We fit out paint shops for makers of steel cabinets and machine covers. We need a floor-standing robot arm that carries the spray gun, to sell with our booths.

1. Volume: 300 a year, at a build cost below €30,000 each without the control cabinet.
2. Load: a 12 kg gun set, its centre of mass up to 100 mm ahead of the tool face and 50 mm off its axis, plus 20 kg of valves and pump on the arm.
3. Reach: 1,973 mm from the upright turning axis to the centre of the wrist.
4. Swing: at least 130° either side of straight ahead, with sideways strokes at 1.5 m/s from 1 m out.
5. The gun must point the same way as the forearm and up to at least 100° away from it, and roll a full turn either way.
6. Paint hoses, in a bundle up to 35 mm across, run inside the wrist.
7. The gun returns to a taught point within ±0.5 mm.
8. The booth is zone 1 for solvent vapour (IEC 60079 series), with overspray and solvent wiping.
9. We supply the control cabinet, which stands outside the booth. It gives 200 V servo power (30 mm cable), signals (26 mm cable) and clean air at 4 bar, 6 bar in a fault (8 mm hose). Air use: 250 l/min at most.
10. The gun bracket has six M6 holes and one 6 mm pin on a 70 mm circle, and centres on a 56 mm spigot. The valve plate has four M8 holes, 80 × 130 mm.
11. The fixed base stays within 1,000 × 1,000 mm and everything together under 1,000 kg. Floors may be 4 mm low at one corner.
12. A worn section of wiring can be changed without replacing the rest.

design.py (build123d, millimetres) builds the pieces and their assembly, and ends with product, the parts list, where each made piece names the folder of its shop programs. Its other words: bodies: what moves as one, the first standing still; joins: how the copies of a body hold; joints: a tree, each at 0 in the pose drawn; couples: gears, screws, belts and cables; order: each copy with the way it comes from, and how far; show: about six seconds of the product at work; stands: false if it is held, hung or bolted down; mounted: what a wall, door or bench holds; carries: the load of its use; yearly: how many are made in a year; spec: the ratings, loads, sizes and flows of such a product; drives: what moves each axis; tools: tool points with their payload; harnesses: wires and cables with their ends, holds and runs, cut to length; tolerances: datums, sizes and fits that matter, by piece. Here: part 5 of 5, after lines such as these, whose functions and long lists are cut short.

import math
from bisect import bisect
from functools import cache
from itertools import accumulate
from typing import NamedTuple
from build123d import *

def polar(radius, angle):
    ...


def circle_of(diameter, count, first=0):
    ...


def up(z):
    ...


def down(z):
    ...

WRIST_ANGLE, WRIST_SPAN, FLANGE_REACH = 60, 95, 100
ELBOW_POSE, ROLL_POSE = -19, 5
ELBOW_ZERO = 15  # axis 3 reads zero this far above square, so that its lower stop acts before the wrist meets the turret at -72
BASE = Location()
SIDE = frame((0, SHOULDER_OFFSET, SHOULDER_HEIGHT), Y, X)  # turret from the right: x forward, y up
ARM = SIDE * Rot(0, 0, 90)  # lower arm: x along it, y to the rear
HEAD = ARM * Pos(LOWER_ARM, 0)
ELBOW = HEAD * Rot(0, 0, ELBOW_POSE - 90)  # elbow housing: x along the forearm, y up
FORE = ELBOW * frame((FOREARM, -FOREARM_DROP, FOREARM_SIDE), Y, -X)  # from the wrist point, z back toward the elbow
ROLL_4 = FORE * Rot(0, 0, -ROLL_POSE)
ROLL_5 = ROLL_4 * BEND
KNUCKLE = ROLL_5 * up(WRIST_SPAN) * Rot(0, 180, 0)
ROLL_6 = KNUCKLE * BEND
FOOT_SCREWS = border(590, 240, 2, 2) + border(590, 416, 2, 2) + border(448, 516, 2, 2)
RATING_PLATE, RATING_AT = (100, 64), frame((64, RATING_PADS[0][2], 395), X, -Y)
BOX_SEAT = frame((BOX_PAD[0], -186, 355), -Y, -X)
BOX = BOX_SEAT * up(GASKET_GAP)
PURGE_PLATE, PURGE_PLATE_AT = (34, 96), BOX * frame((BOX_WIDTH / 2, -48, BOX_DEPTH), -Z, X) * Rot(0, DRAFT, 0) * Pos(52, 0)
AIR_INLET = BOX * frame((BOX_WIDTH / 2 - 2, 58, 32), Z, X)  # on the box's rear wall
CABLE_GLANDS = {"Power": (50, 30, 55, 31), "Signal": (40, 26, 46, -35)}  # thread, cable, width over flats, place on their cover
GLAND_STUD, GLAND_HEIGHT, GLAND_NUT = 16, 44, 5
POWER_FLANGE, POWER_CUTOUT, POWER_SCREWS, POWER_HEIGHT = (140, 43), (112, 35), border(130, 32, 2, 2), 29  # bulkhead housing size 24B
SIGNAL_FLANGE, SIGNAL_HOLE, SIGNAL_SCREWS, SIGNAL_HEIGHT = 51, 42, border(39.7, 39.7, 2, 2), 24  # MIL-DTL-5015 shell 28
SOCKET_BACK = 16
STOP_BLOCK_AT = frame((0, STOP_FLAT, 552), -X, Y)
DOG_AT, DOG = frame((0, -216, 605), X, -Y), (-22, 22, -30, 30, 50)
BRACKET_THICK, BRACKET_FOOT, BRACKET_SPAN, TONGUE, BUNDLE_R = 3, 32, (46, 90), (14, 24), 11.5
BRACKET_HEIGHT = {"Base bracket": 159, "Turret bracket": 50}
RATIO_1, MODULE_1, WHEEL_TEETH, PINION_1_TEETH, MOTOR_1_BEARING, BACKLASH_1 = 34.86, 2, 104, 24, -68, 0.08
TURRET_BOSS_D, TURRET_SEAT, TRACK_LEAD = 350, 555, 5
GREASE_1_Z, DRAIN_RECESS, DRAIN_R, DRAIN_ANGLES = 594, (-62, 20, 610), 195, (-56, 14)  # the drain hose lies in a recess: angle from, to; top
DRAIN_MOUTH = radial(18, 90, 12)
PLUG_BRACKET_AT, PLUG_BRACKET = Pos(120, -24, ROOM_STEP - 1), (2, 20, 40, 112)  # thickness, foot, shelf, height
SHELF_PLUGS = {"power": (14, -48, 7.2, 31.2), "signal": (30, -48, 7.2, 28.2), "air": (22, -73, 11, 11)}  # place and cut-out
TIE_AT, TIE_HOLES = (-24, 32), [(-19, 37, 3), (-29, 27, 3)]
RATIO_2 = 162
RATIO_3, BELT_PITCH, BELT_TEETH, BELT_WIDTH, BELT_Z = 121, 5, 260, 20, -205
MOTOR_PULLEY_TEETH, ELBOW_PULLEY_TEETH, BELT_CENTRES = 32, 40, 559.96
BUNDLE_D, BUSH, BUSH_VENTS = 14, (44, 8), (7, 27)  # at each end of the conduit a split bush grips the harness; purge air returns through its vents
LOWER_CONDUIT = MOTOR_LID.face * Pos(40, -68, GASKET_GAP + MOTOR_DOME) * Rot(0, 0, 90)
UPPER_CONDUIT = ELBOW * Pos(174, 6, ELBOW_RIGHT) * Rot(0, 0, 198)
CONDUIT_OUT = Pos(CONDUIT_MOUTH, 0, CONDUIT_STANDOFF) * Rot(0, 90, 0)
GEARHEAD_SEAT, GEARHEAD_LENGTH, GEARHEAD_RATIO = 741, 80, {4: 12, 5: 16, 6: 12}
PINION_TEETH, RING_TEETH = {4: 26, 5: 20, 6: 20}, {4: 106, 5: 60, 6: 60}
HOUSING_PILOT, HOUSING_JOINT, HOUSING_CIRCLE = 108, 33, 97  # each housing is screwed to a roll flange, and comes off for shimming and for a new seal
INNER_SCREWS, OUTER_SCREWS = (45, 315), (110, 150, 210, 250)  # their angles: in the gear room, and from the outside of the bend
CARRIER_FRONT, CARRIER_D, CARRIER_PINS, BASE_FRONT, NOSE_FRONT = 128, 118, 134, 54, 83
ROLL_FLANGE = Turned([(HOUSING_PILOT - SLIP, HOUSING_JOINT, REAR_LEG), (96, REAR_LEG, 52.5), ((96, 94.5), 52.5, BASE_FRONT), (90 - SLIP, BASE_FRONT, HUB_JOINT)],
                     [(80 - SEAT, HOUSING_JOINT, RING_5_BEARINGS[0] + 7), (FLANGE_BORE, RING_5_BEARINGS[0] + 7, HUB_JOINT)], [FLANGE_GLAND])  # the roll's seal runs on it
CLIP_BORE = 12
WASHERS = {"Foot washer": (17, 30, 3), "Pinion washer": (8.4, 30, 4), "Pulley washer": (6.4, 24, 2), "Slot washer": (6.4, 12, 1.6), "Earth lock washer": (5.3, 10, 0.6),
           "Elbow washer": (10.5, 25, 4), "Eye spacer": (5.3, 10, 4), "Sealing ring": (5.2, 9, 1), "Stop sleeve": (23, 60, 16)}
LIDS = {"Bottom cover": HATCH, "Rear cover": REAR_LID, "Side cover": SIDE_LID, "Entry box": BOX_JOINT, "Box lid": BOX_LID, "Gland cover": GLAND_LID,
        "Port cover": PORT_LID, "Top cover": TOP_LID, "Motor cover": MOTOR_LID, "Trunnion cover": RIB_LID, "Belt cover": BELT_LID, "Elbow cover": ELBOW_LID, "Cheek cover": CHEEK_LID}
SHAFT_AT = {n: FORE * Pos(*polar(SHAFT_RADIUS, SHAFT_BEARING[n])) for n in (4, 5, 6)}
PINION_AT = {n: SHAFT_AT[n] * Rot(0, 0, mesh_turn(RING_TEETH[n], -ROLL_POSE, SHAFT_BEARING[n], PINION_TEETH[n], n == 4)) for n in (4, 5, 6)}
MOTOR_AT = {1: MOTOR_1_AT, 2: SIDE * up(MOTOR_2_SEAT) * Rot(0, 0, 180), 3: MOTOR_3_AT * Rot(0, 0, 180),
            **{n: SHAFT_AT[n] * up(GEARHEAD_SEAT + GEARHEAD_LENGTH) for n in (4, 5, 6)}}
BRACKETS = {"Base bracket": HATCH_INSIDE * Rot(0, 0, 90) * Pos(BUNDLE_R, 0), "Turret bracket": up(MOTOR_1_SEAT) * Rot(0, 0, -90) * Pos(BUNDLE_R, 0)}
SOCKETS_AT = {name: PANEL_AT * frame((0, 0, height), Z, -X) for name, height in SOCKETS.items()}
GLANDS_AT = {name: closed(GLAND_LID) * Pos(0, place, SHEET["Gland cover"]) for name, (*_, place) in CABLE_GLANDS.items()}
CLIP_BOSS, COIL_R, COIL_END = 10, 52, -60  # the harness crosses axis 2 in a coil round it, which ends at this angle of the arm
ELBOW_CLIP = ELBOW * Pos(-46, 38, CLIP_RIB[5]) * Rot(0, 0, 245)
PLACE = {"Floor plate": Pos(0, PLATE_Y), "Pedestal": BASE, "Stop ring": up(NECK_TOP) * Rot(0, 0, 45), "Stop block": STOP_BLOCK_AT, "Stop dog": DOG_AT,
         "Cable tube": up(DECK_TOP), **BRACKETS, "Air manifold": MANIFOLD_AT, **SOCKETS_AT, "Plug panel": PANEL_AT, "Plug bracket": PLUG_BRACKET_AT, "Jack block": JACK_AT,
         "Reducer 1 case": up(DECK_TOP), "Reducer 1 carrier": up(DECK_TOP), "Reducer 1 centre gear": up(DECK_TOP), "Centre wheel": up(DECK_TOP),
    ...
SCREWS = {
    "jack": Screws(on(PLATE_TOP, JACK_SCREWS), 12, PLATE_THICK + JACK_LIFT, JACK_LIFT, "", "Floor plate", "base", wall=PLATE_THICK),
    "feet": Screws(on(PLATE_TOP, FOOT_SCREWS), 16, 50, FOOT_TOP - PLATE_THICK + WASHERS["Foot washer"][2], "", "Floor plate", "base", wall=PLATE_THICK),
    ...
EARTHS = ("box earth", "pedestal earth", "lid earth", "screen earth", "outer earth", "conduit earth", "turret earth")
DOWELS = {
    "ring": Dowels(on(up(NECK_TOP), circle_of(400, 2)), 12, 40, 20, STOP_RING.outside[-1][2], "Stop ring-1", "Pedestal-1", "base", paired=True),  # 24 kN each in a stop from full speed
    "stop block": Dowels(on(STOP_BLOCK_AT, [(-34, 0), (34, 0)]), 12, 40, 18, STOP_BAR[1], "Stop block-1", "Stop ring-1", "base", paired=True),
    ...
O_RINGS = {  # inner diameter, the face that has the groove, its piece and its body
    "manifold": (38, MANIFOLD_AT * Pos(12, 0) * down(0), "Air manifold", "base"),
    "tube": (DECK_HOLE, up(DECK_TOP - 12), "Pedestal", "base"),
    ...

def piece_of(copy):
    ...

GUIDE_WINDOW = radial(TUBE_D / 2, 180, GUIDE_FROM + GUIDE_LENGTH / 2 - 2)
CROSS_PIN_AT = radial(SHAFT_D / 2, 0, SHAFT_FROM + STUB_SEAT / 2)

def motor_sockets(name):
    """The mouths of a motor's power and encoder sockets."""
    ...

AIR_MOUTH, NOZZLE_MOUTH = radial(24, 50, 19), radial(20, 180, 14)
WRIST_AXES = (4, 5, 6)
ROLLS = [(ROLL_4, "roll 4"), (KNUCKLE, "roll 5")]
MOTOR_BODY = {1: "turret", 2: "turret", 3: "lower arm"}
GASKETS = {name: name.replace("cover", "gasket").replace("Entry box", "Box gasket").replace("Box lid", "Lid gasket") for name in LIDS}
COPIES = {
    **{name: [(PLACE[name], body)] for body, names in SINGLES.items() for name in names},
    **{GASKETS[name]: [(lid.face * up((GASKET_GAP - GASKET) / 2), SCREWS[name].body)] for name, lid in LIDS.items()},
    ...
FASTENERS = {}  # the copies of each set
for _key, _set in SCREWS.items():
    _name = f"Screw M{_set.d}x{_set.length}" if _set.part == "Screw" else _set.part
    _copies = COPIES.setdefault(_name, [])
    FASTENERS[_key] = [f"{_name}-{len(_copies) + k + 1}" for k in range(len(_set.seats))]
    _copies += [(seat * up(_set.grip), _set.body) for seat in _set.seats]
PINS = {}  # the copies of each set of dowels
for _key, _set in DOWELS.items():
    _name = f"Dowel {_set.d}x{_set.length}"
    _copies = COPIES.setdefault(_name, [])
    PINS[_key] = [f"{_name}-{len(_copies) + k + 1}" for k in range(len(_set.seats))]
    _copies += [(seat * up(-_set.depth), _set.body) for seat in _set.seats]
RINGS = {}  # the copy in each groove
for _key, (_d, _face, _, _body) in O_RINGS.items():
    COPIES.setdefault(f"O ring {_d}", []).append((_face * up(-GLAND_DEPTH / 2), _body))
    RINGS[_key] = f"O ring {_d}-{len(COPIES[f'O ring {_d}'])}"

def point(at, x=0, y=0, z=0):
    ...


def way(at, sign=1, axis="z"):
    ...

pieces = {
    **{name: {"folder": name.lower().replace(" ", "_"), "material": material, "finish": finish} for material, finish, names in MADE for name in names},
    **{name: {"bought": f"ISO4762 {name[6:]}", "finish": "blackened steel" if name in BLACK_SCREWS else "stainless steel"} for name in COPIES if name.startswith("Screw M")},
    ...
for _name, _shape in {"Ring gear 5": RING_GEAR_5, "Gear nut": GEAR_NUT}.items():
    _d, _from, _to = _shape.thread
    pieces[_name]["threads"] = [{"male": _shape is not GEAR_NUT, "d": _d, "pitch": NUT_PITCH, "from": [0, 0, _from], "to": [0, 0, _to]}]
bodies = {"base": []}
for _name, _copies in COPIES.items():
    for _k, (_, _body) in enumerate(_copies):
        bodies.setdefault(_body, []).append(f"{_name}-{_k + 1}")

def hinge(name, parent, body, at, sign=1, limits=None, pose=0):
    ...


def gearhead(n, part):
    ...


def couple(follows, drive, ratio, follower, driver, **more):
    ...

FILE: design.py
joints = [
    hinge("axis 1", "base", "turret", up(TURRET_SEAT - 30), 1, (-150, 150)),
    hinge("axis 2", "turret", "lower arm", SIDE * up(-100), -1, (-60, 110)),
    hinge("axis 3", "lower arm", "forearm", HEAD * up(-90), 1, (-80, 90), ELBOW_POSE - ELBOW_ZERO),
    hinge("axis 4", "forearm", "roll 4", FORE, -1, (-720, 720), ROLL_POSE),
    hinge("axis 5", "roll 4", "roll 5", ROLL_5, 1, (-720, 720)),
    hinge("axis 6", "roll 5", "flange", ROLL_6 * up(NOSE_FRONT), 1, (-410, 410)),
    hinge("centre gear", "turret", "centre gear", up(TURRET_SEAT)),
    *(hinge(f"rotor {n}", MOTOR_BODY.get(n, "forearm"), f"rotor {n}", at) for n, at in MOTOR_AT.items()),
    hinge("input 3", "lower arm", "input 3", HEAD * up(-165)),
    *(hinge(f"shaft {n}", "forearm", f"shaft {n}", SHAFT_AT[n] * up(150)) for n in WRIST_AXES),
    hinge("ring 5", "roll 4", "ring 5", ROLL_4 * up(58)),
    hinge("tube 6", "ring 5", "tube 6", ROLL_4 * up(50)),
    hinge("idler", "roll 5", "idler", ROLL_5 * up(38)),
]
# The wrist is a differential: shaft 5 turns with the sum of axes 4 and 5, and shaft 6 with that of axes 4, 5 and 6.
couples = [
    couple("centre gear", "axis 1", RATIO_1, "Reducer 1 centre gear-1", "Reducer 1 carrier-1", unit=True),
    couple("rotor 1", "centre gear", -WHEEL_TEETH / PINION_1_TEETH, "Motor pinion-1", "Centre wheel-1"),
    couple("rotor 2", "axis 2", -RATIO_2, "Reducer 2 input-1", "Reducer 2 carrier-1", unit=True),
    couple("input 3", "axis 3", RATIO_3, "Reducer 3 input-1", "Reducer 3 carrier-1", unit=True),
    {"follows": "rotor 3", "drive": "input 3", "between": ["Motor pulley-1", "Elbow pulley-1"], "belt": "Belt-1"},
    couple("shaft 4", "axis 4", -RING_TEETH[4] / PINION_TEETH[4], "Pinion 4-1", "Ring gear 4-1"),
    couple("ring 5", "axis 5", -1, "Ring gear 5-1", "Bevel sleeve-1"),
    couple("shaft 5", "ring 5", -RING_TEETH[5] / PINION_TEETH[5], "Pinion 5-1", "Ring gear 5-1"),
    couple("idler", "axis 6", 1, "Idler bevel-1", "Flange bevel-1"),
    couple("tube 6", "idler", -1, "Bevel tube-1", "Idler tube-1"),
    couple("shaft 6", "tube 6", -RING_TEETH[6] / PINION_TEETH[6], "Pinion 6-1", "Ring gear 6-1"),
    *(couple(f"rotor {n}", f"shaft {n}", GEARHEAD_RATIO[n], gearhead(n, "input"), gearhead(n, "output"), unit=True) for n in WRIST_AXES),
]


def drive(n, motor_torque, ratio, speed, lasting, peak, **more):
    """Rated torque at the joint is the motor's through the gearing at 80 %, or what the gearing bears for good if that is less; the amplifier limits the peak."""
    motor, copy = (f"Motor {n}", 1) if n < 4 else ("Wrist motor", n - 3)
    rated = min(round(0.8 * motor_torque * ratio), lasting)
    return {"joint": f"axis {n}", "by": [f"{motor} stator-{copy}", f"{motor} rotor-{copy}"], "rated": rated, "peak": peak, "speed": speed, "brake": True, **more}


WRIST_RATIO = {n: GEARHEAD_RATIO[n] * RING_TEETH[n] / PINION_TEETH[n] for n in WRIST_AXES}
drives = [
    drive(1, 8, RATIO_1 * WHEEL_TEETH / PINION_1_TEETH, 110, 1960, 2800),
    drive(2, 19.1, RATIO_2, 110, 3700, 7000),
    drive(3, 4.8, RATIO_3 * ELBOW_PULLEY_TEETH / MOTOR_PULLEY_TEETH, 110, 784, 1200),
    drive(4, 1.6, WRIST_RATIO[4], 360, 60, 88),
    drive(5, 1.6, WRIST_RATIO[5], 360, 40, 60, **{"with": "axis 4"}),
    drive(6, 1.6, WRIST_RATIO[6], 400, 20, 30, **{"with": "axis 5"}),  # its motor turns with axis 4 too
]

# ---------------------------------------------------------------- joins
BEARING_SEATS = {  # what the outer ring is pressed into, unless it slides; what the inner ring is pressed on
    "Bearing 6816": [(None, "Centre wheel-1")],
    "Bearing 6004": [("Lower arm-1", "Input shaft-1")] * 2,
    "Bearing 6713": [("Roll flange-1", "Ring gear 5-1"), ("Roll hub-1", "Ring gear 5-1")],
    "Bearing 6810": [("Ring gear 5-1", "Bevel tube-1"), *[("Bevel sleeve-1", "Idler tube-1")] * 2],
    "Roll bearing": [("Wrist base-1", "Roll hub-1"), ("Wrist housing-1", "Bevel sleeve-1"), ("Wrist nose-1", "Flange bevel-1")],
}
PRESSED = [("Turret seal-1", "Stop ring-1"), ("Tube seal-1", "Turret-1"), ("Trunnion seal-1", "Shoulder bracket-1"), ("Input seal-1", "Lower arm-1"),
           *((f"Roll seal-{k}", f"Retainer-{k}") for k in (1, 2, 3)),
           ("Needle bearing-1", "Ring gear 5-1"), ("Ring gear 6-1", "Bevel tube-1"), ("Idler bevel-1", "Idler tube-1"),
           *((f"Stop sleeve-{k + 1}", screw) for k, screw in enumerate(FASTENERS["stops 3"])),
           ("Ring gear 4-1", "Roll hub-1"), ("Bridge bearing-1", "Pinion bridge-1"),
           *((f"{name}-{k + 1}", "Pinion carrier-1") for name in ("Front pinion bearing", "Rear pinion bearing") for k in range(len(COPIES[name]))),
           *((f"{name}-{n - 3}", f"Pinion {n}-1") for n in WRIST_AXES for name in ("Drive shaft", "Spring pin")),
           *((f"Key 5-{n - 3}", gearhead(n, "output")) for n in WRIST_AXES), *((pin, DOWELS[key].into) for key, pins in PINS.items() for pin in pins)]
# Bearing rings and keys have only light fits (k5, M6, P9): shoulders, lock nuts and retainers take their thrust
joins = [
    *([f"{name} {ring}-{k + 1}", seat, "press"] for name, pairs in BEARING_SEATS.items() for k, pair in enumerate(pairs) for ring, seat in zip(("outer", "inner"), pair) if seat),
    *([*pair, "press"] for pair in PRESSED),
    *([f"Coupling-{n - 3}", shaft, "clamp"] for n in WRIST_AXES for shaft in (f"Drive shaft-{n - 3}", gearhead(n, "output"))), ["Circlip 20-1", "Input shaft-1", "snap"],
    ["Long liner-1", "Bevel tube-1", "snap"], ["Short liner-1", "Idler tube-1", "snap"], ["Short liner-2", "Flange bevel-1", "snap"],
    ["Rating plate-1", "Pedestal-1", "glue"], ["Approval plate-1", "Pedestal-1", "glue"], ["Purge plate-1", "Entry box-1", "glue"],  # self-adhesive
]


# ---------------------------------------------------------------- order of assembly
def put(names, at=None, travel=0):
    """One step: the copies come in along z of that place, from its positive side or, with a negative travel, from the other."""
    names = [name if name[0] == "@" or "-" in name else f"{name}-1" for name in names.split(", ")]
    return [{"put": names, **({"from": way(at, math.copysign(1, travel)), "travel": abs(travel)} if travel else {})}]


def fasten(*keys):
    steps = []
    for key in keys:
        ways = {}
        for name, seat in zip(FASTENERS[key], SCREWS[key].seats):
            ways.setdefault(tuple(way(seat)), []).append(name)
        steps += [{"put": names, "from": list(side), "travel": SCREWS[key].length + SCREWS[key].sink + 2} for side, names in ways.items()]
    return steps


def one_by_one(names, seats, travel):
    return [step for name, seat in zip(names, seats) for step in put(name, seat, travel)]


def fasten_round(key):
    """A circle of screws that stands round a piece."""
    return one_by_one(FASTENERS[key], SCREWS[key].seats, SCREWS[key].length + 2)


def dowel(key):
    return one_by_one(PINS[key], DOWELS[key].seats, DOWELS[key].depth + DOWELS[key].grip + 2)


def bearing(name, k, at, travel):
    return put(f"{name} outer-{k}, {name} inner-{k}", at, travel)


def motor(name, k=1):
    return put(", ".join(f"{name} {part}-{k}" for part in ("stator", "rotor", "brake", "encoder")))


def key(name, k=1):
    return put(f"{name}-{k}", COPIES[name][k - 1][0], 12)


def seal(*keys):
    return [step for key in keys for step in put(RINGS[key], O_RINGS[key][1], 380 if key.startswith("motor") else 100)]


def close(name, travel=40):
    return put(GASKETS[name], LIDS[name].face, travel) + put(name, LIDS[name].face, travel) + fasten(name)


def earth(key, travel=20):
    return put(f"Earth lock washer-{EARTHS.index(key) + 1}", SCREWS[key].seats[0], travel) + put(FASTENERS[key][0], SCREWS[key].seats[0], travel)


def roll_flange(n, at):
    return put(f"Roll seal-{n - 3}", at, -50) + dowel(f"flange {n}") + put(f"@flange {n}", at, -60) + fasten(f"flange {n}")


def roll_housing(n, at):
    rings = ", ".join(f"Sealing ring-{len(OUTER_SCREWS) * (n - 4) + k + 1}" for k in range(len(OUTER_SCREWS)))
    return put(f"Hose bend-{n - 3}", at, -20) + put(f"Wrist housing-{n - 3}", at, -90) + put(rings, at, -50) + fasten(f"outer {n}", f"inner {n}", f"outlet {n}")


def group(name, *steps):
    return [{"group": name, "steps": sum(steps, [])}]


order = sum([
    # The bearing is pressed on the centre wheel while an anvil in the reducer's hollow backs the centre gear.
    group("reducer 1", put("Reducer 1 case, Reducer 1 carrier, Reducer 1 centre gear"), put("Centre wheel", BASE, 30), fasten("wheel"), bearing("Bearing 6816", 1, BASE, 20)),
    group("turret", put("Turret"), put("Tube seal", BASE, -90), seal("case 1"), put("@reducer 1", BASE, -90),
          fasten("case 1", "buffers 2", "outlet 1", "relief", "grease 2")),
    group("hatch", put("Bottom cover"), fasten("standoffs"), put("Encoder board", BASE, 30), fasten("board"), put("Base bracket", BASE, 30), fasten("lower bracket")),
    group("pedestal", put("Pedestal"), seal("tube", "carrier 1 grease", "carrier 1"),
          put("Cable tube", BASE, 60), fasten("tube", "grease 1"), put("Stop ring", BASE, 160), fasten("ring"), dowel("ring"), put("Turret seal", BASE, 110),
          put("@turret", BASE, 200), fasten("carrier 1"), put("Bottom gasket", BASE, -30), put("@hatch", BASE, -140), fasten("Bottom cover")),
    put("Floor plate"), fasten("jack"), put("@pedestal", BASE, 60), one_by_one([f"Foot washer-{k + 1}" for k in range(len(FOOT_SCREWS))], SCREWS["feet"].seats, 20), fasten_round("feet"),
    put("Stop block", STOP_BLOCK_AT, 40), fasten("stop block", "buffers 1"), dowel("stop block"), put("Stop dog", DOG_AT, 50), fasten("dog"), dowel("dog"),
    put("Rating plate, Approval plate", RATING_AT, 20),
    [{"put": ["Turret bracket-1"], "path": [[0, 0, 10], [0, -80, 0], [0, 0, 360]]}], fasten_round("upper bracket"),
    group("motor 1", motor("Motor 1"), key("Key 8"), put("Motor pinion", BASE, -60), put("Pinion washer", BASE, -20), fasten("pinion 1")),
    seal("motor 1"), put("@motor 1", BASE, 340), fasten("motor 1"),
    [{"put": ["Plug bracket-1"], "path": [[0, 0, 5], [100, 0, 0]]}], fasten("plug bracket"),
    group("motor 2", motor("Motor 2"), key("Key 10"), put("Reducer 2 input", SIDE, -60), fasten("input 2")),
    seal("case 2", "motor 2"), put("Reducer 2 case, Reducer 2 carrier", SIDE, -50), fasten_round("case 2"), put("@motor 2", SIDE, 300), fasten("motor 2"),
    group("input shaft", put("Input shaft"), bearing("Bearing 6004", 2, HEAD, 60), put("Circlip 20", HEAD, 50)),
    group("motor 3", motor("Motor 3"), put("Motor plate", ARM, -50), fasten("motor 3"), dowel("belt jack"), key("Key 6"), put("Motor pulley", ARM, -40), put("Pulley washer-1", ARM, -10), fasten("motor pulley")),
    group("belt jack", put("Jack screw"), put("Jack nut", SCREWS["belt jack"].seats[0], -50)),
    group("lower arm", put("Lower arm"), seal("carrier 2", "carrier 2 grease", "trunnion", "case 3"), put("Purge nozzle-1", ARM, -110), put("@input shaft", HEAD, 170),
          bearing("Bearing 6004", 1, HEAD, -45), put("Input seal", HEAD, 90), key("Key 6", 2), key("Key 6", 3),
          put("Reducer 3 input", HEAD, 80), fasten("input 3"), put("Reducer 3 case, Reducer 3 carrier", HEAD, 80), fasten("case 3", "grease 3", "outlet 2"),
          put("@motor 3", ARM, -130), put("Elbow pulley", ARM, -40),
          [{"put": ["Belt-1"], "in_place": "wound"}],  # it is laid round the motor's pulley, and the other slides on to its shaft in the slack loop
          put("Pulley washer-2", ARM, -10), fasten("elbow pulley"),
          put("Jack block", ARM, -30), fasten("jack block"), put("@belt jack", SCREWS["belt jack"].seats[0], 45),
          put("Slot washer-1, Slot washer-2, Slot washer-3, Slot washer-4", ARM, -30), fasten("motor plate")),
    put("@lower arm", ARM, -100), put("Hub washer-1, Hub washer-2, Hub washer-3", ARM, -50), fasten("hub"), put("Trunnion", ARM, -30), fasten("trunnion"),
    group("bracket", put("Shoulder bracket"), put("Trunnion seal", SIDE, 30)),
    seal("deck port"), [{"put": ["@bracket"], "path": [[0, 0, 0.5], [-90, 0, 0]]}], fasten("rib"), dowel("rib"),  # it passes over the O-ring and is set down on it
    put("Cable clip-2", ARM, -120), fasten("clip 2"), put("Cable clip-1", SIDE, -45), fasten("clip 1"),
    group("elbow", put("Elbow housing"), seal("carrier 3", "carrier 3 grease", "bulkhead"), fasten("stops 3", "outlet 3"), put("Stop sleeve-1, Stop sleeve-2", ELBOW, -20), put("Purge nozzle-2", ELBOW, 270)),
    put("@elbow", HEAD, 40), put(", ".join(f"Elbow washer-{k + 1}" for k in range(len(COPIES["Elbow washer"]))), ELBOW, 270), fasten("carrier 3"),
    group("roll hub", put("Roll hub"), put("Ring gear 4", FORE, 20), dowel("ring gear 4")),
    group("bevel tube", put("Bevel tube"), put("Shim 50-1", FORE, 120), bearing("Bearing 6810", 1, FORE, 120), put("Long liner", FORE, -95), put("Bore seal-1", FORE, -15)),
    group("ring 5", put("Ring gear 5"), put("Needle bearing", FORE, -70), put("Shim 65", FORE, 70), bearing("Bearing 6713", 1, FORE, 70), put("Bearing spacer", FORE, 70)),
    group("gear nut", put("Gear nut"), fasten("nut lock")),
    *(group(f"flange {k + 4}", put(f"Roll flange-{k + 1}"), put(f"O ring 104-{k + 1}", at, -15), dowel(f"housing {k + 4}")) for k, (at, _) in enumerate(ROLLS)),
    # A tubular anvil backs the first bearing's inner ring as the idler tube goes in; the second bearing is then pressed by both its rings at once.
    group("idler", put("Bevel sleeve"), bearing("Bearing 6810", 2, ROLL_5, -25), put("Shim 50-2", ROLL_5, -20), put("Idler tube", ROLL_5, -60), bearing("Bearing 6810", 3, ROLL_5, 35),
          put("Shim 50-3", ROLL_5, 30), put("Idler bevel", ROLL_5, 30), fasten("idler"), put("Short liner-1", ROLL_5, -75), put("Bore seal-2", ROLL_5, -15), put("Bore seal-3", ROLL_5, 15),
          put("Shim 90-1", ROLL_5, 60), bearing("Roll bearing", 2, ROLL_5, 60)),
    group("flange bevel", put("Flange bevel"), put("Shim 90-2", ROLL_6, 20), put("Short liner-2", ROLL_6, -75), put("Bore seal-4", ROLL_6, -15)),
    group("nose", put("Wrist nose"), bearing("Roll bearing", 3, ROLL_6, 20), put("@flange bevel", ROLL_6, -60)),
    group("wrist", put("Wrist base"), bearing("Roll bearing", 1, FORE, -20), put("@roll hub", FORE, 120), put("Retainer-1", FORE, -30), fasten("retainer 4"),
          roll_flange(4, ROLL_4), put("@ring 5", FORE, -90), bearing("Bearing 6713", 2, FORE, 90), put("@gear nut", FORE, 80), fasten("grease 4"),
          put("@bevel tube", FORE, -130), key("Key 3"), put("Ring gear 6", FORE, 50), roll_housing(4, ROLL_4),
          put("Eye spacer", SCREWS["hose eye"].seats[0], 20), put("Hose eye", SCREWS["hose eye"].seats[0], 20), fasten("hose eye"),
          put("@idler", ROLL_5, 40), put("Retainer-2", ROLL_5, 50), fasten("retainer 5"), roll_flange(5, KNUCKLE), roll_housing(5, KNUCKLE),
          put("@nose", ROLL_6, 40), put("Retainer-3", ROLL_6, 20), fasten("retainer 6"),
          put("Tool flange", ROLL_6, 20), fasten("flange"), put("Roll seal-3", ROLL_6, 25)),
    *(group(f"motor {n}", motor("Wrist motor", n - 3), key("Key 4", n - 3), put(", ".join(gearhead(n, part) for part in ("case", "output", "input")), FORE, -30),
            fasten(f"motor {n}"), key("Key 5", n - 3)) for n in WRIST_AXES),
    # The gearheads are bedded in liquid gasket, since the bulkhead closes the pressurised room
    group("wrist drives", put("Bulkhead"), *(put(f"@motor {n}", FORE, 80) + fasten_round(f"gearhead {n}") + put(f"Coupling-{n - 3}", FORE, -30) for n in WRIST_AXES)),
    group("carrier", put("Pinion carrier"), *(put(f"Front pinion bearing-{k}", FORE, -30) for k in (1, 2)), *(put(f"Rear pinion bearing-{k}", FORE, 30) for k in (1, 2, 3)),
          put("Tail seal", FORE, -15), put("O ring 114-1", FORE, -25)),
    group("bridge", put("Pinion bridge"), put("Bridge bearing, Bridge needles", FORE, -15)),
    *(group(f"shaft {n}", put(f"Pinion {n}"), put(f"Drive shaft-{n - 3}", FORE, 30), put(f"Spring pin-{n - 3}", PINION_AT[n] * CROSS_PIN_AT, 25)) for n in WRIST_AXES),
    # The shafts go in one by one from the front. Their bearings guide them into the couplings, which take them at any angle.
    group("forearm", put("Forearm"), put("@carrier", FORE, -60), dowel("pinion carrier"), fasten("pinion carrier"), put("@wrist drives", FORE, 60), dowel("bulkhead"), fasten("bulkhead"),
          *(put(f"@shaft {n}", FORE, -590) for n in WRIST_AXES), put("@bridge", FORE, -60), fasten("bridge", "access"), put("@wrist", FORE, -110), dowel("wrist base"), fasten("wrist base"),
          put("Hose guide", FORE * GUIDE_WINDOW, 90), fasten("guide")),
    put("@forearm", FORE, -260), fasten_round("root"), put("Elbow clip", ELBOW_CLIP, 150), fasten("clip 3"),
    group("manifold", put("Air manifold"), seal("manifold"), fasten("air outlets")),
    group("box", put("Entry box"), put("@manifold", BOX, 70), fasten("manifold", "air inlet"), put("Purge plate", PURGE_PLATE_AT, 20)),
    put("Box gasket", BOX, 20), put("@box", BOX, 30), fasten("Entry box"), earth("box earth", 80), earth("outer earth"),
    [{"put": [name], "path": [[0, 0, 60], [0, -300, 0]]} for name in ("Earth lock washer-2", *FASTENERS["pedestal earth"])],
    group("panel", put("Plug panel"), put("Power socket, Signal socket", BOX, 30), fasten("power socket", "signal socket"), earth("screen earth")),
    [{"put": [name], "path": [[0, 0, 50], [0, -250, 0]]} for name in ("@panel", *FASTENERS["panel"])],
    group("box lid", put("Box lid"), fasten("pressure switch", "exhaust"), earth("lid earth")),
    put("Lid gasket", BOX, 20), put("@box lid", BOX, 50), fasten("Box lid"),
    # The floor cables are threaded through their glands before their plugs go on; the plugs pass the cover's window.
    group("glands", put("Gland cover"), put("Power gland, Signal gland", BOX, 30), put("Power gland nut, Signal gland nut", BOX, -20)),
    put("Gland gasket", BOX, 20), put("@glands", BOX, 30), fasten_round("Gland cover"),
    *(group(f"conduit end {k}", put(f"Conduit elbow-{k}"), put(f"Conduit collar-{k}", at * CONDUIT_OUT, 25), fasten(f"{side} collar"), seal(f"{side} conduit"))
      for k, side, at in ((1, "lower", LOWER_CONDUIT), (2, "upper", UPPER_CONDUIT))),
    close("Motor cover", 70), put("Harness bush-1", LOWER_CONDUIT, 20), put("@conduit end 1", LOWER_CONDUIT, 30), fasten("lower conduit"), earth("conduit earth"), earth("turret earth"),
    put("Harness bush-2", UPPER_CONDUIT, 20), put("@conduit end 2", UPPER_CONDUIT, 30), fasten("upper conduit"),
    [{"put": [name], "path": [[5, 0, 0], [0, -40, 0], [40, 0, 0]]} for name in ("Cheek gasket-1", "Cheek cover-1")], fasten("Cheek cover"),
    close("Elbow cover"), close("Belt cover"), close("Trunnion cover"), close("Top cover"), close("Port cover"), close("Side cover"), close("Rear cover"),
], [])

# The amplifiers, the brake supply, the barriers, the two-channel stop circuit and the air unit (filter, 4 bar regulator, purge timer) stand in the controller's cabinet.
# Motors: 200 V from one amplifier each, by the power cable and its socket; 13, 19 and 6 A without end on axes 1 to 3, 3 A on the wrist's.
# Brakes: 24 V from one output each, 1 A at most, by the same cable; a stop or a loss of pressure cuts motors and brakes.
# Encoders: 5 V, 0.6 A in all, and a serial pair each, by the signal cable, its socket and the encoder board, whose 3.6 V cell keeps their count.
# Their screens pass through every plug and the board to a screw of their own in the plug panel.
# Pressure switch and flow switch: intrinsically safe, 10 mA. Each has a blue cable of its own to its barrier, which never enters the box.
# Earth: box, lid and pedestal have a wire and a screw each, and the foot has one outside for the booth's bonding; the moving links are earthed through the frames of their motors.
# The harnesses that wear, Shoulder and Conduit, are plugged to the Base harness under the top cover. Purge air goes with them to the far ends of both arms.
POWER = {1: ("Mega-Fit 2x3", 12, 16, 13), 2: ("Mega-Fit 2x3", 12, 16, 19), 3: ("Mega-Fit 2x3", 16, 16, 6),
         **{n: ("Mini-Fit 2x3", 20, 22, 3) for n in WRIST_AXES}}  # plug, AWG of the phases, AWG of the brake, amps
MODULE_PITCH = 14.65
POWER_PINS = [(MODULE_PITCH * (k - 2.5) + x, 7 * (j - 1.5)) for k in range(6) for x in ((0,) if k < 2 else (-3.3, 3.3)) for j in range(4)]  # the first eight are for 40 A
SIGNAL_PINS = circle_of(26, 13) + circle_of(13, 7)
PLUG_PAIRS = {"Shoulder": {"power": ("Mini-Fit 2x3", (-4, -38)), "signal": ("Micro-Fit 2x3", (8, -56)), "air": ("fitting", (-8, -60))},
              "Conduit": {name: (by, point(PLUG_BRACKET_AT, *SHELF_PLUGS[name][:2])[:2]) for name, by in zip(SHELF_PLUGS, ("Micro-Fit 2x10", "Micro-Fit 2x9", "fitting"))}}
PLUG_PAIRS_Z, AXES_OF = 850, {"Shoulder": (3,), "Conduit": WRIST_AXES}
CONDUIT_WAY = [[301, 208, 904], [300, 160, 1028], [285, 45, 1125], [280, -149, 1239], [280, -264, 1344], [280, -306, 1445],
               [280, -290, 1530], [280, -202, 1595], [280, -56, 1623], [278, 127, 1640]]


def end(copy, by, mouth, **more):
    return {"on": copy, "by": by, "at": point(mouth), "out": way(mouth), "row": way(mouth, axis="x"), **more}


def socket_back(name, by, pins):
    back = SOCKETS_AT[name] * down(-SOCKET_BACK)
    return end(f"{name}-1", by, back, pins={str(pin + 1): point(back, *spot) for pin, spot in enumerate(pins)})


def lug(key, out):
    seat = SCREWS[key].seats[0]
    return {"on": FASTENERS[key][0], "by": "ring M5", "at": point(seat, z=WASHERS["Earth lock washer"][2]), "out": out, "row": way(seat)}


def plug_halves(harness, upper=False):
    """The plugs that join a harness to the Base harness, whose halves are the upper ones; hoses have a push-in union."""
    ends = {}
    for name, (by, spot) in PLUG_PAIRS[harness].items():
        mine, other = (f"{harness} {name}", f"{harness}.{name}") if upper else (name, f"Base.{harness} {name}")
        ends[mine] = {"by": by, "at": [*spot, PLUG_PAIRS_Z], "out": [0, 0, 1 if upper else -1], "row": [1, 0, 0], "mates": other, "body": "turret", "after": "@conduit end 2"}
        if harness == "Conduit":
            ends[mine] |= {"on": "Plug bracket-1", "row": [0, 1, 0]}
    return ends


def motor_ends(*axes):
    ends = {}
    for n in axes:
        name, k = (f"Motor {n}", 1) if n < 4 else ("Wrist motor", n - 3)
        power, signal = (MOTOR_AT[n] * mouth for mouth in motor_sockets(name))
        ends[f"m{n}"] = end(f"{name} {'brake' if n < 4 else 'encoder'}-{k}", POWER[n][0], power, keyed=f"marked M{n}")
        ends[f"e{n}"] = end(f"{name} encoder-{k}", "Micro-Fit 2x3", signal, keyed=f"marked E{n}")
    return ends


def six(plug, place=0):
    """An end, and the six pins that one motor has in it."""
    return plug, range(6 * place + 1, 6 * place + 7)


def socket_pins(n):
    return ("power", [*range(4 * n - 3, 4 * n + 1), 2 * n + 7, 2 * n + 8]) if n < 3 else six("power", n - 1)


def turret_pins(n, kind):
    """Where the Base harness ends for a motor's power or signal."""
    harness = next((name for name, axes in AXES_OF.items() if n in axes), None)
    return six(f"{harness} {kind}", AXES_OF[harness].index(n)) if harness else six(f"{'m' if kind == 'power' else 'e'}{n}")


def motor_wires(n, start, finish):
    _, phase, brake, amps = POWER[n]
    cores = [(f"U{n}", phase, "red", amps), (f"V{n}", phase, "white", amps), (f"W{n}", phase, "black", amps), ("PE", phase, "green-yellow", 0),
             (f"BRAKE{n}", brake, "orange", 1), ("BRAKE_0V", brake, "violet", 1)]
    return [[net, f"{start[0]}.{a}", f"{finish[0]}.{b}", f"AWG{size} PTFE flex {colour}", load] for (net, size, colour, load), a, b in zip(cores, start[1], finish[1])]


def encoder_nets(n):
    return ["+5V", "GND", "VBAT", "SCREEN", f"SD{n}_P", f"SD{n}_N"]


def encoder_cable(n, start, finish):
    cores = zip(encoder_nets(n), start[1], finish[1], ("red", "black", "orange", "screen", "blue", "white"), (0.1, 0.1, 0.01, 0, 0.01, 0.01))
    return {"kind": "6x0.14 screened robot cable", "d": 5, "from": start[0], "to": finish[0], "cores": [[net, str(a), str(b), *more] for net, a, b, *more in cores]}


def purge_hose(start, finish):
    return {"kind": "PU hose 6x4", "d": 6, "from": start, "to": finish}


def branch(name, k, after, holds, runs):
    """A harness from its plugs in the turret to its motors and its purge nozzle."""
    axes = AXES_OF[name]
    return {"name": name, "after": after, "holds": holds, "runs": runs,
            "ends": {**plug_halves(name), **motor_ends(*axes), "purge": end(f"Purge nozzle-{k}", "fitting", SCREWS[f"nozzle {k}"].seats[0] * NOZZLE_MOUTH)},
            "wires": [wire for place, n in enumerate(axes) for wire in motor_wires(n, six("power", place), six(f"m{n}"))],
            "cables": [*(encoder_cable(n, six("signal", place), six(f"e{n}")) for place, n in enumerate(axes)), purge_hose("air", "purge")]}


def tongue(name):
    return {"tie": f"{name}-1", "at": point(BRACKETS[name], -BUNDLE_R, 0, BRACKET_HEIGHT[name] - TONGUE[1] / 2), "along": [0, 0, 1]}


def clip(k, name="Cable clip", d=CLIP_BORE):
    at = COPIES[name][k - 1][0]
    return {"by": f"{name}-{k}", "at": point(at, 0, d / 2 + 8, d / 2 + 2), "along": way(at, axis="x")}


def bush(k):
    at = COPIES["Harness bush"][k - 1][0]
    return {"by": f"Harness bush-{k}", "at": point(at, z=BUSH[1] / 2), "along": way(at)}


def collar(k):
    at = COPIES["Conduit collar"][k - 1][0]
    return {"by": f"Conduit collar-{k}", "at": point(at), "along": way(at)}


def tied(*via):
    return {"via": list(via), "cover": "ties"}


def floor_cable(name, start, kind, d, length, route, **more):
    return {"name": name, "ends": {"robot": start, "booth": {"by": "open", "at": route[-1], "out": [0.94, 0.34, 0]}},
            "runs": [["robot", length, *route[:-1], "booth"]], "cables": [{"kind": kind, "d": d, "from": "robot", "to": "booth", **more}]}


def plugged_cable(name, plug, kind, lengths, route, amps):
    """A floor cable that is gripped in its gland and plugged inside the pedestal."""
    return floor_cable(f"{name} cable", plug | {"fitted_in_place": True}, kind, CABLE_GLANDS[name][1], 0, route, amps=amps) | {
        "after": "@glands", "holds": {"gland": {"by": f"{name} gland-1", "at": point(GLANDS_AT[name], z=GLAND_HEIGHT - 12), "along": way(GLANDS_AT[name])}},
        "runs": [["robot", lengths[0], "gland", lengths[1], *route[:-1], "booth"]]}


def safe_cable(name, key, height, length, route):
    """The blue cable of an intrinsically safe switch, laid apart from the others."""
    lead = end(FASTENERS[key][0], "lead", SCREWS[key].seats[0] * up(height), pitch=2)
    cable = floor_cable(f"{name} cable", lead, "blue 2x0.5 cable", 5, length, route, cores=[[f"{name.upper()}_{pin}", pin, pin, "blue", 0.01] for pin in "12"])
    cable["ends"]["booth"]["out"] = [0, -1, 0]
    return cable


SIGNAL_NETS = ["+5V_IN", "GND", *(f"SD{n}_P" for n in POWER), "+5V_IN", "SCREEN", *(f"SD{n}_N" for n in POWER)]
AIR_OUTLETS = [seat * up(18) for seat in SCREWS["air outlets"].seats]
COIL = [point(SIDE, *polar(COIL_R - 6, angle - 90), -232 + angle / 7) for angle in range(0, 480, 45)]  # it winds up and unwinds, and is not twisted
harnesses = [
    {"name": "Base", "after": "@panel",  # its small plugs go up the cable tube; the crimped modules are clipped into their socket
     "ends": {"power": socket_back("Power socket", "ferrule", POWER_PINS[:39]), **motor_ends(1, 2), **plug_halves("Shoulder", True), **plug_halves("Conduit", True),
              **{f"j{n}": {"board": "Encoder board-1", "ref": f"J{n}", "keyed": f"marked E{n}"} for n in POWER},
              "box": lug("box earth", [0, 0, -1]), "pedestal": lug("pedestal earth", [0, -1, 0]), "lid": lug("lid earth", [0, 0, -1]),
              "air1": end("Air fitting-1", "fitting", AIR_OUTLETS[0]), "air2": end("Air fitting-2", "fitting", AIR_OUTLETS[1])},
     "holds": {"port": {"at": point(BOX_SEAT, z=-30), "along": [1, 0, 0]}, "base": tongue("Base bracket"), "turret": tongue("Turret bracket"),
               "fork": {"at": [45, -8, 772], "along": [0.8, -0.1, 0.6]}, "top": {"at": [68, -30, 845], "along": [0, 0, 1]}},
     "runs": [tied("power", 385, [105, -195, 190], [100, -100, 150], [55, -25, 125], [12, -4, 140], "base"), ["pedestal", 325, [-80, -150, 85], [20, -160, 110], [85, -185, 150], "power"],
              ["box", 160, "port"], ["lid", 200, "port"], ["air1", 140, "port"], ["air2", 150, "port"],
              tied("port", 475, [-160, -176, 320], [-140, -90, 190], [-70, -25, 125], [-15, -4, 140], "base"),
              *([f"j{n}", length, "base"] for n, length in zip(POWER, (150, 145, 140, 145, 145, 150))),
              {"via": ["base", 505, "turret"], "cover": "braid"}, tied("turret", 110, [8, -1, 735], "fork"),
              tied("fork", 250, [130, -20, 808], [172, -60, 812], [172, -102, 816], "m1"), ["fork", 290, [130, -20, 815], [174, -65, 830], [160, -112, 850], "e1"],
              tied("fork", 190, [150, 10, 820], "m2"), ["fork", 250, [160, 10, 800], [200, 55, 845], "e2"], tied("fork", 86, "top"),
              *(["top", 145, [(x + 68) / 2, (y - 30) / 2 - 6, 900], f"{harness} {name}"] for harness, plugs in PLUG_PAIRS.items() for name, (_, (x, y)) in plugs.items())],
     "wires": [*(wire for n in POWER for wire in motor_wires(n, socket_pins(n), turret_pins(n, "power"))),
               *(["PE", f"power.{pin}", f"{name}.1", "AWG12 PTFE green-yellow"] for pin, name in ((37, "box"), (38, "pedestal"), (39, "lid")))],
     "cables": [*(encoder_cable(n, six(f"j{n}"), turret_pins(n, "signal")) for n in POWER), purge_hose("air1", "Shoulder air"), purge_hose("air2", "Conduit air")]},
    # It is plugged to the third motor on the bench and goes into the arm ahead of it; its other plugs pass the hub's way and the deck port.
    branch("Shoulder", 1, "Motor 3 encoder-1", {"fan": {"at": [-4, -36, 770], "along": [0, 0, -1]}, "clip1": clip(1), "clip2": clip(2)},
           [*([name, length, "fan"] for name, length in zip(PLUG_PAIRS["Shoulder"], (75, 79, 87))),
            tied("fan", 415, [-25, -36, 722], [-80, -40, 708], [-190, -38, 700], [-228, -35, 750], [-228, -25, 805], "clip1"),
            {"via": ["clip1", 530, *COIL, "clip2"], "cover": "braid"},
            tied("clip2", 240, [-164, 158, 935], [-162, 150, 1010], [-130, 150, 1040], "m3"), ["clip2", 285, [-164, 160, 935], [-162, 158, 1010], [-120, 162, 1036], [-84, 154, 1062], "e3"],
            ["clip2", 690, [-164, 152, 930], [-160, 142, 1010], [-135, 90, 1075], [-128, 82, 1140], [-122, 88, 1220], [-108, 145, 1420], "purge"]]),
    # Its plugs pass the conduit's elbows and the motor cover, so it comes out with the conduit. The bushes take its weight and its flexing off the plugs.
    branch("Conduit", 2, "@conduit end 2", {"fan": {"tie": "Plug bracket-1", "at": point(PLUG_BRACKET_AT, PLUG_BRACKET[0] + BUNDLE_D / 2 + 0.2, *TIE_AT), "along": [0, 0.7, -0.7]},
                                           "bush1": bush(1), "collar1": collar(1), "collar2": collar(2), "bush2": bush(2), "elbow": clip(1, "Elbow clip", BUNDLE_D)},
           [*([name, length, "fan"] for name, length in zip(PLUG_PAIRS["Conduit"], (80, 85, 105))),
            tied("fan", 305, [150, 20, 752], [185, 110, 762], [205, 180, 778], "bush1"), ["bush1", 76, "collar1"],
            {"via": ["collar1", 1660, *CONDUIT_WAY, "collar2"], "cover": "white conduit 37"},
            ["collar2", 76, "bush2"], tied("bush2", 305, point(ELBOW, 150, 25, 160), point(ELBOW, 70, 60, 112), point(ELBOW, -5, 66, 100), "elbow"),
            *(tied("elbow", length, f"m{n}") for n, length in zip(WRIST_AXES, (60, 135, 130))),
            *(["elbow", length, f"e{n}"] for n, length in zip(WRIST_AXES, (60, 130, 145))),
            ["elbow", 280, point(ELBOW, -52, -12, 60), point(ELBOW, -30, 45, 10), "purge"]]),
    {"name": "Signal", "after": "@panel",
     "ends": {"signal": socket_back("Signal socket", "solder", SIGNAL_PINS[:16]),
              "j7": {"board": "Encoder board-1", "ref": "J7"}, "screen": lug("screen earth", [0, 0, -1])},
     "runs": [["signal", 275, [95, -185, 100], [50, -140, 115], [-15, -105, 120], "j7"], ["screen", 85, "signal"]],
     "wires": [["SCREEN", "signal.10", "screen.1", "AWG22 PTFE green"]],
     "cables": [{"kind": "16x0.14 screened cable, twisted pairs", "d": 7, "from": "signal", "to": "j7",
                 "cores": [[net, str(k + 1), str(k + 1), *{"+5V_IN": ("red", 0.3), "GND": ("black", 0.6), "SCREEN": ("screen", 0)}.get(net, ("blue" if k < 8 else "white", 0.01))]
                           for k, net in enumerate(SIGNAL_NETS)]}]},

    {"name": "Drain hose", "ends": {key: end(FASTENERS[key][0], "fitting", SCREWS[key].seats[0] * DRAIN_MOUTH) for key in ("outlet 1", "relief")},
     "runs": [["outlet 1", 218, [*polar(DRAIN_R + 12, sum(DRAIN_ANGLES) / 2), GREASE_1_Z], "relief"]], "cables": [{"kind": "black PU hose 8x5", "d": 8, "from": "outlet 1", "to": "relief"}]},
    {"name": "Conduit earth", "ends": {"conduit": lug("conduit earth", [1, 0, 0]), "turret": lug("turret earth", [0, 1, 0])},
     "runs": [["conduit", 375, [332, 188, 700], [325, 175, 645], [220, 105, 664], "turret"]], "wires": [["PE", "conduit.1", "turret.1", "4 mm2 flex black"]]},
    {"name": "Booth earth", "ends": {"robot": lug("outer earth", [-1, 0, 0]), "booth": {"by": "open", "at": [-460, 220, 3], "out": [0, -1, 0]}},
     "runs": [["robot", 380, [-400, -40, 46], [-455, 80, 22], "booth"]], "wires": [["PE", "robot.1", "booth.1", "6 mm2 flex green-yellow"]]},
    plugged_cable("Power", end("Power socket-1", "heavy-duty 40", SOCKETS_AT["Power socket"] * up(POWER_HEIGHT), amps=40), "motor cable", (223, 840),
                  [[-545, -150, 175], [-725, -140, 105], [-860, -190, 42], [-1020, -310, 16]], 19),
    plugged_cable("Signal", end("Signal socket-1", "M40 20", SOCKETS_AT["Signal socket"] * up(SIGNAL_HEIGHT)), "screened control cable", (199, 790),
                  [[-530, -165, 100], [-680, -185, 58], [-830, -280, 28], [-1000, -360, 14]], 0.6),
    floor_cable("Air hose", end("Air elbow-1", "fitting", AIR_INLET * AIR_MOUTH), "black PU hose 8x5", 8, 880, [[-325, -340, 340], [-420, -335, 210], [-700, -335, 50], [-985, -400, 5]]),
    safe_cable("Pressure", "pressure switch", 28, 665, [[-410, -130, 410], [-420, -20, 250], [-440, 90, 50], [-450, 220, 3]]),
    safe_cable("Flow", "exhaust", 32, 605, [[-400, -80, 400], [-410, 0, 250], [-430, 100, 50], [-440, 220, 3]]),
]

# ---------------------------------------------------------------- the product
PIN_POSITION, SPIGOT_POSITION = 0.02, 0.025


def close_places(piece, spigot_d, into):
    """A wrist housing goes on its roll flange's spigot and blind dowel at once, so both are held to a close position in either piece."""
    pin = DOWELS["housing 4"]
    hole, spigot = point(PLACE[piece].inverse() * pin.seats[0], z=into * pin.depth / 2), [0, 0, HOUSING_JOINT + 1]
    return {piece: {"features": [{"at": at, "d": d, "position": zone} for at, d, zone in ((hole, pin.d, PIN_POSITION), (spigot, spigot_d, SPIGOT_POSITION))]}}


STROKES = [(28, 22, 14, 70, 30), (-28, 22, 14, -70, -30), (-28, 30, 4, -50, -36), (28, 30, 4, 50, 36)]
product = {
    "name": "Six-axis painting robot, 12 kg, hollow wrist",
    "yearly": 300,
    "pieces": pieces,
    "bodies": bodies,
    "joins": joins,
    "tolerances": {**close_places("Wrist housing", HOUSING_PILOT, 1), **close_places("Roll flange", ROLL_FLANGE.outside[0][0], -1),
                   "together": [[piece_of(s.into), piece_of(s.through)] for s in DOWELS.values() if s.paired]},
    "joints": joints,
    "couples": couples,
    "drives": drives,
    "tools": [{"on": "Tool flange-1", "at": point(ROLL_6, z=FLANGE_REACH), "payload_kg": 12}],
    "order": order,
    "harnesses": harnesses,
    "show": [*({"move": {**{f"axis {n + 1}": angle for n, angle in enumerate(pose)}, "axis 6": -pose[3] - pose[4]}, "seconds": 1.2} for pose in STROKES),
             {"move": {f"axis {n}": 0 for n in range(1, 7)}, "seconds": 1.2}],
    "stands": False,
    "mounted": ["Floor plate-1"],
    "carries": [{"on": ["Tool flange-1"], "newtons": 118}, {"on": ["Elbow housing-1"], "newtons": 196}],  # the gun; valves and pump on the arm
    "spec": {"grams": 860000,  # 720 kg of robot and 140 kg of floor plate
             "loads": [{"in": "Air manifold-1", "bar": 6}],
             "flows": [{"of": "air", "bar": 4, "in": point(AIR_INLET, z=-4), "out": point(outlet, z=-16), "bore": 3.5} for outlet in AIR_OUTLETS]},
}
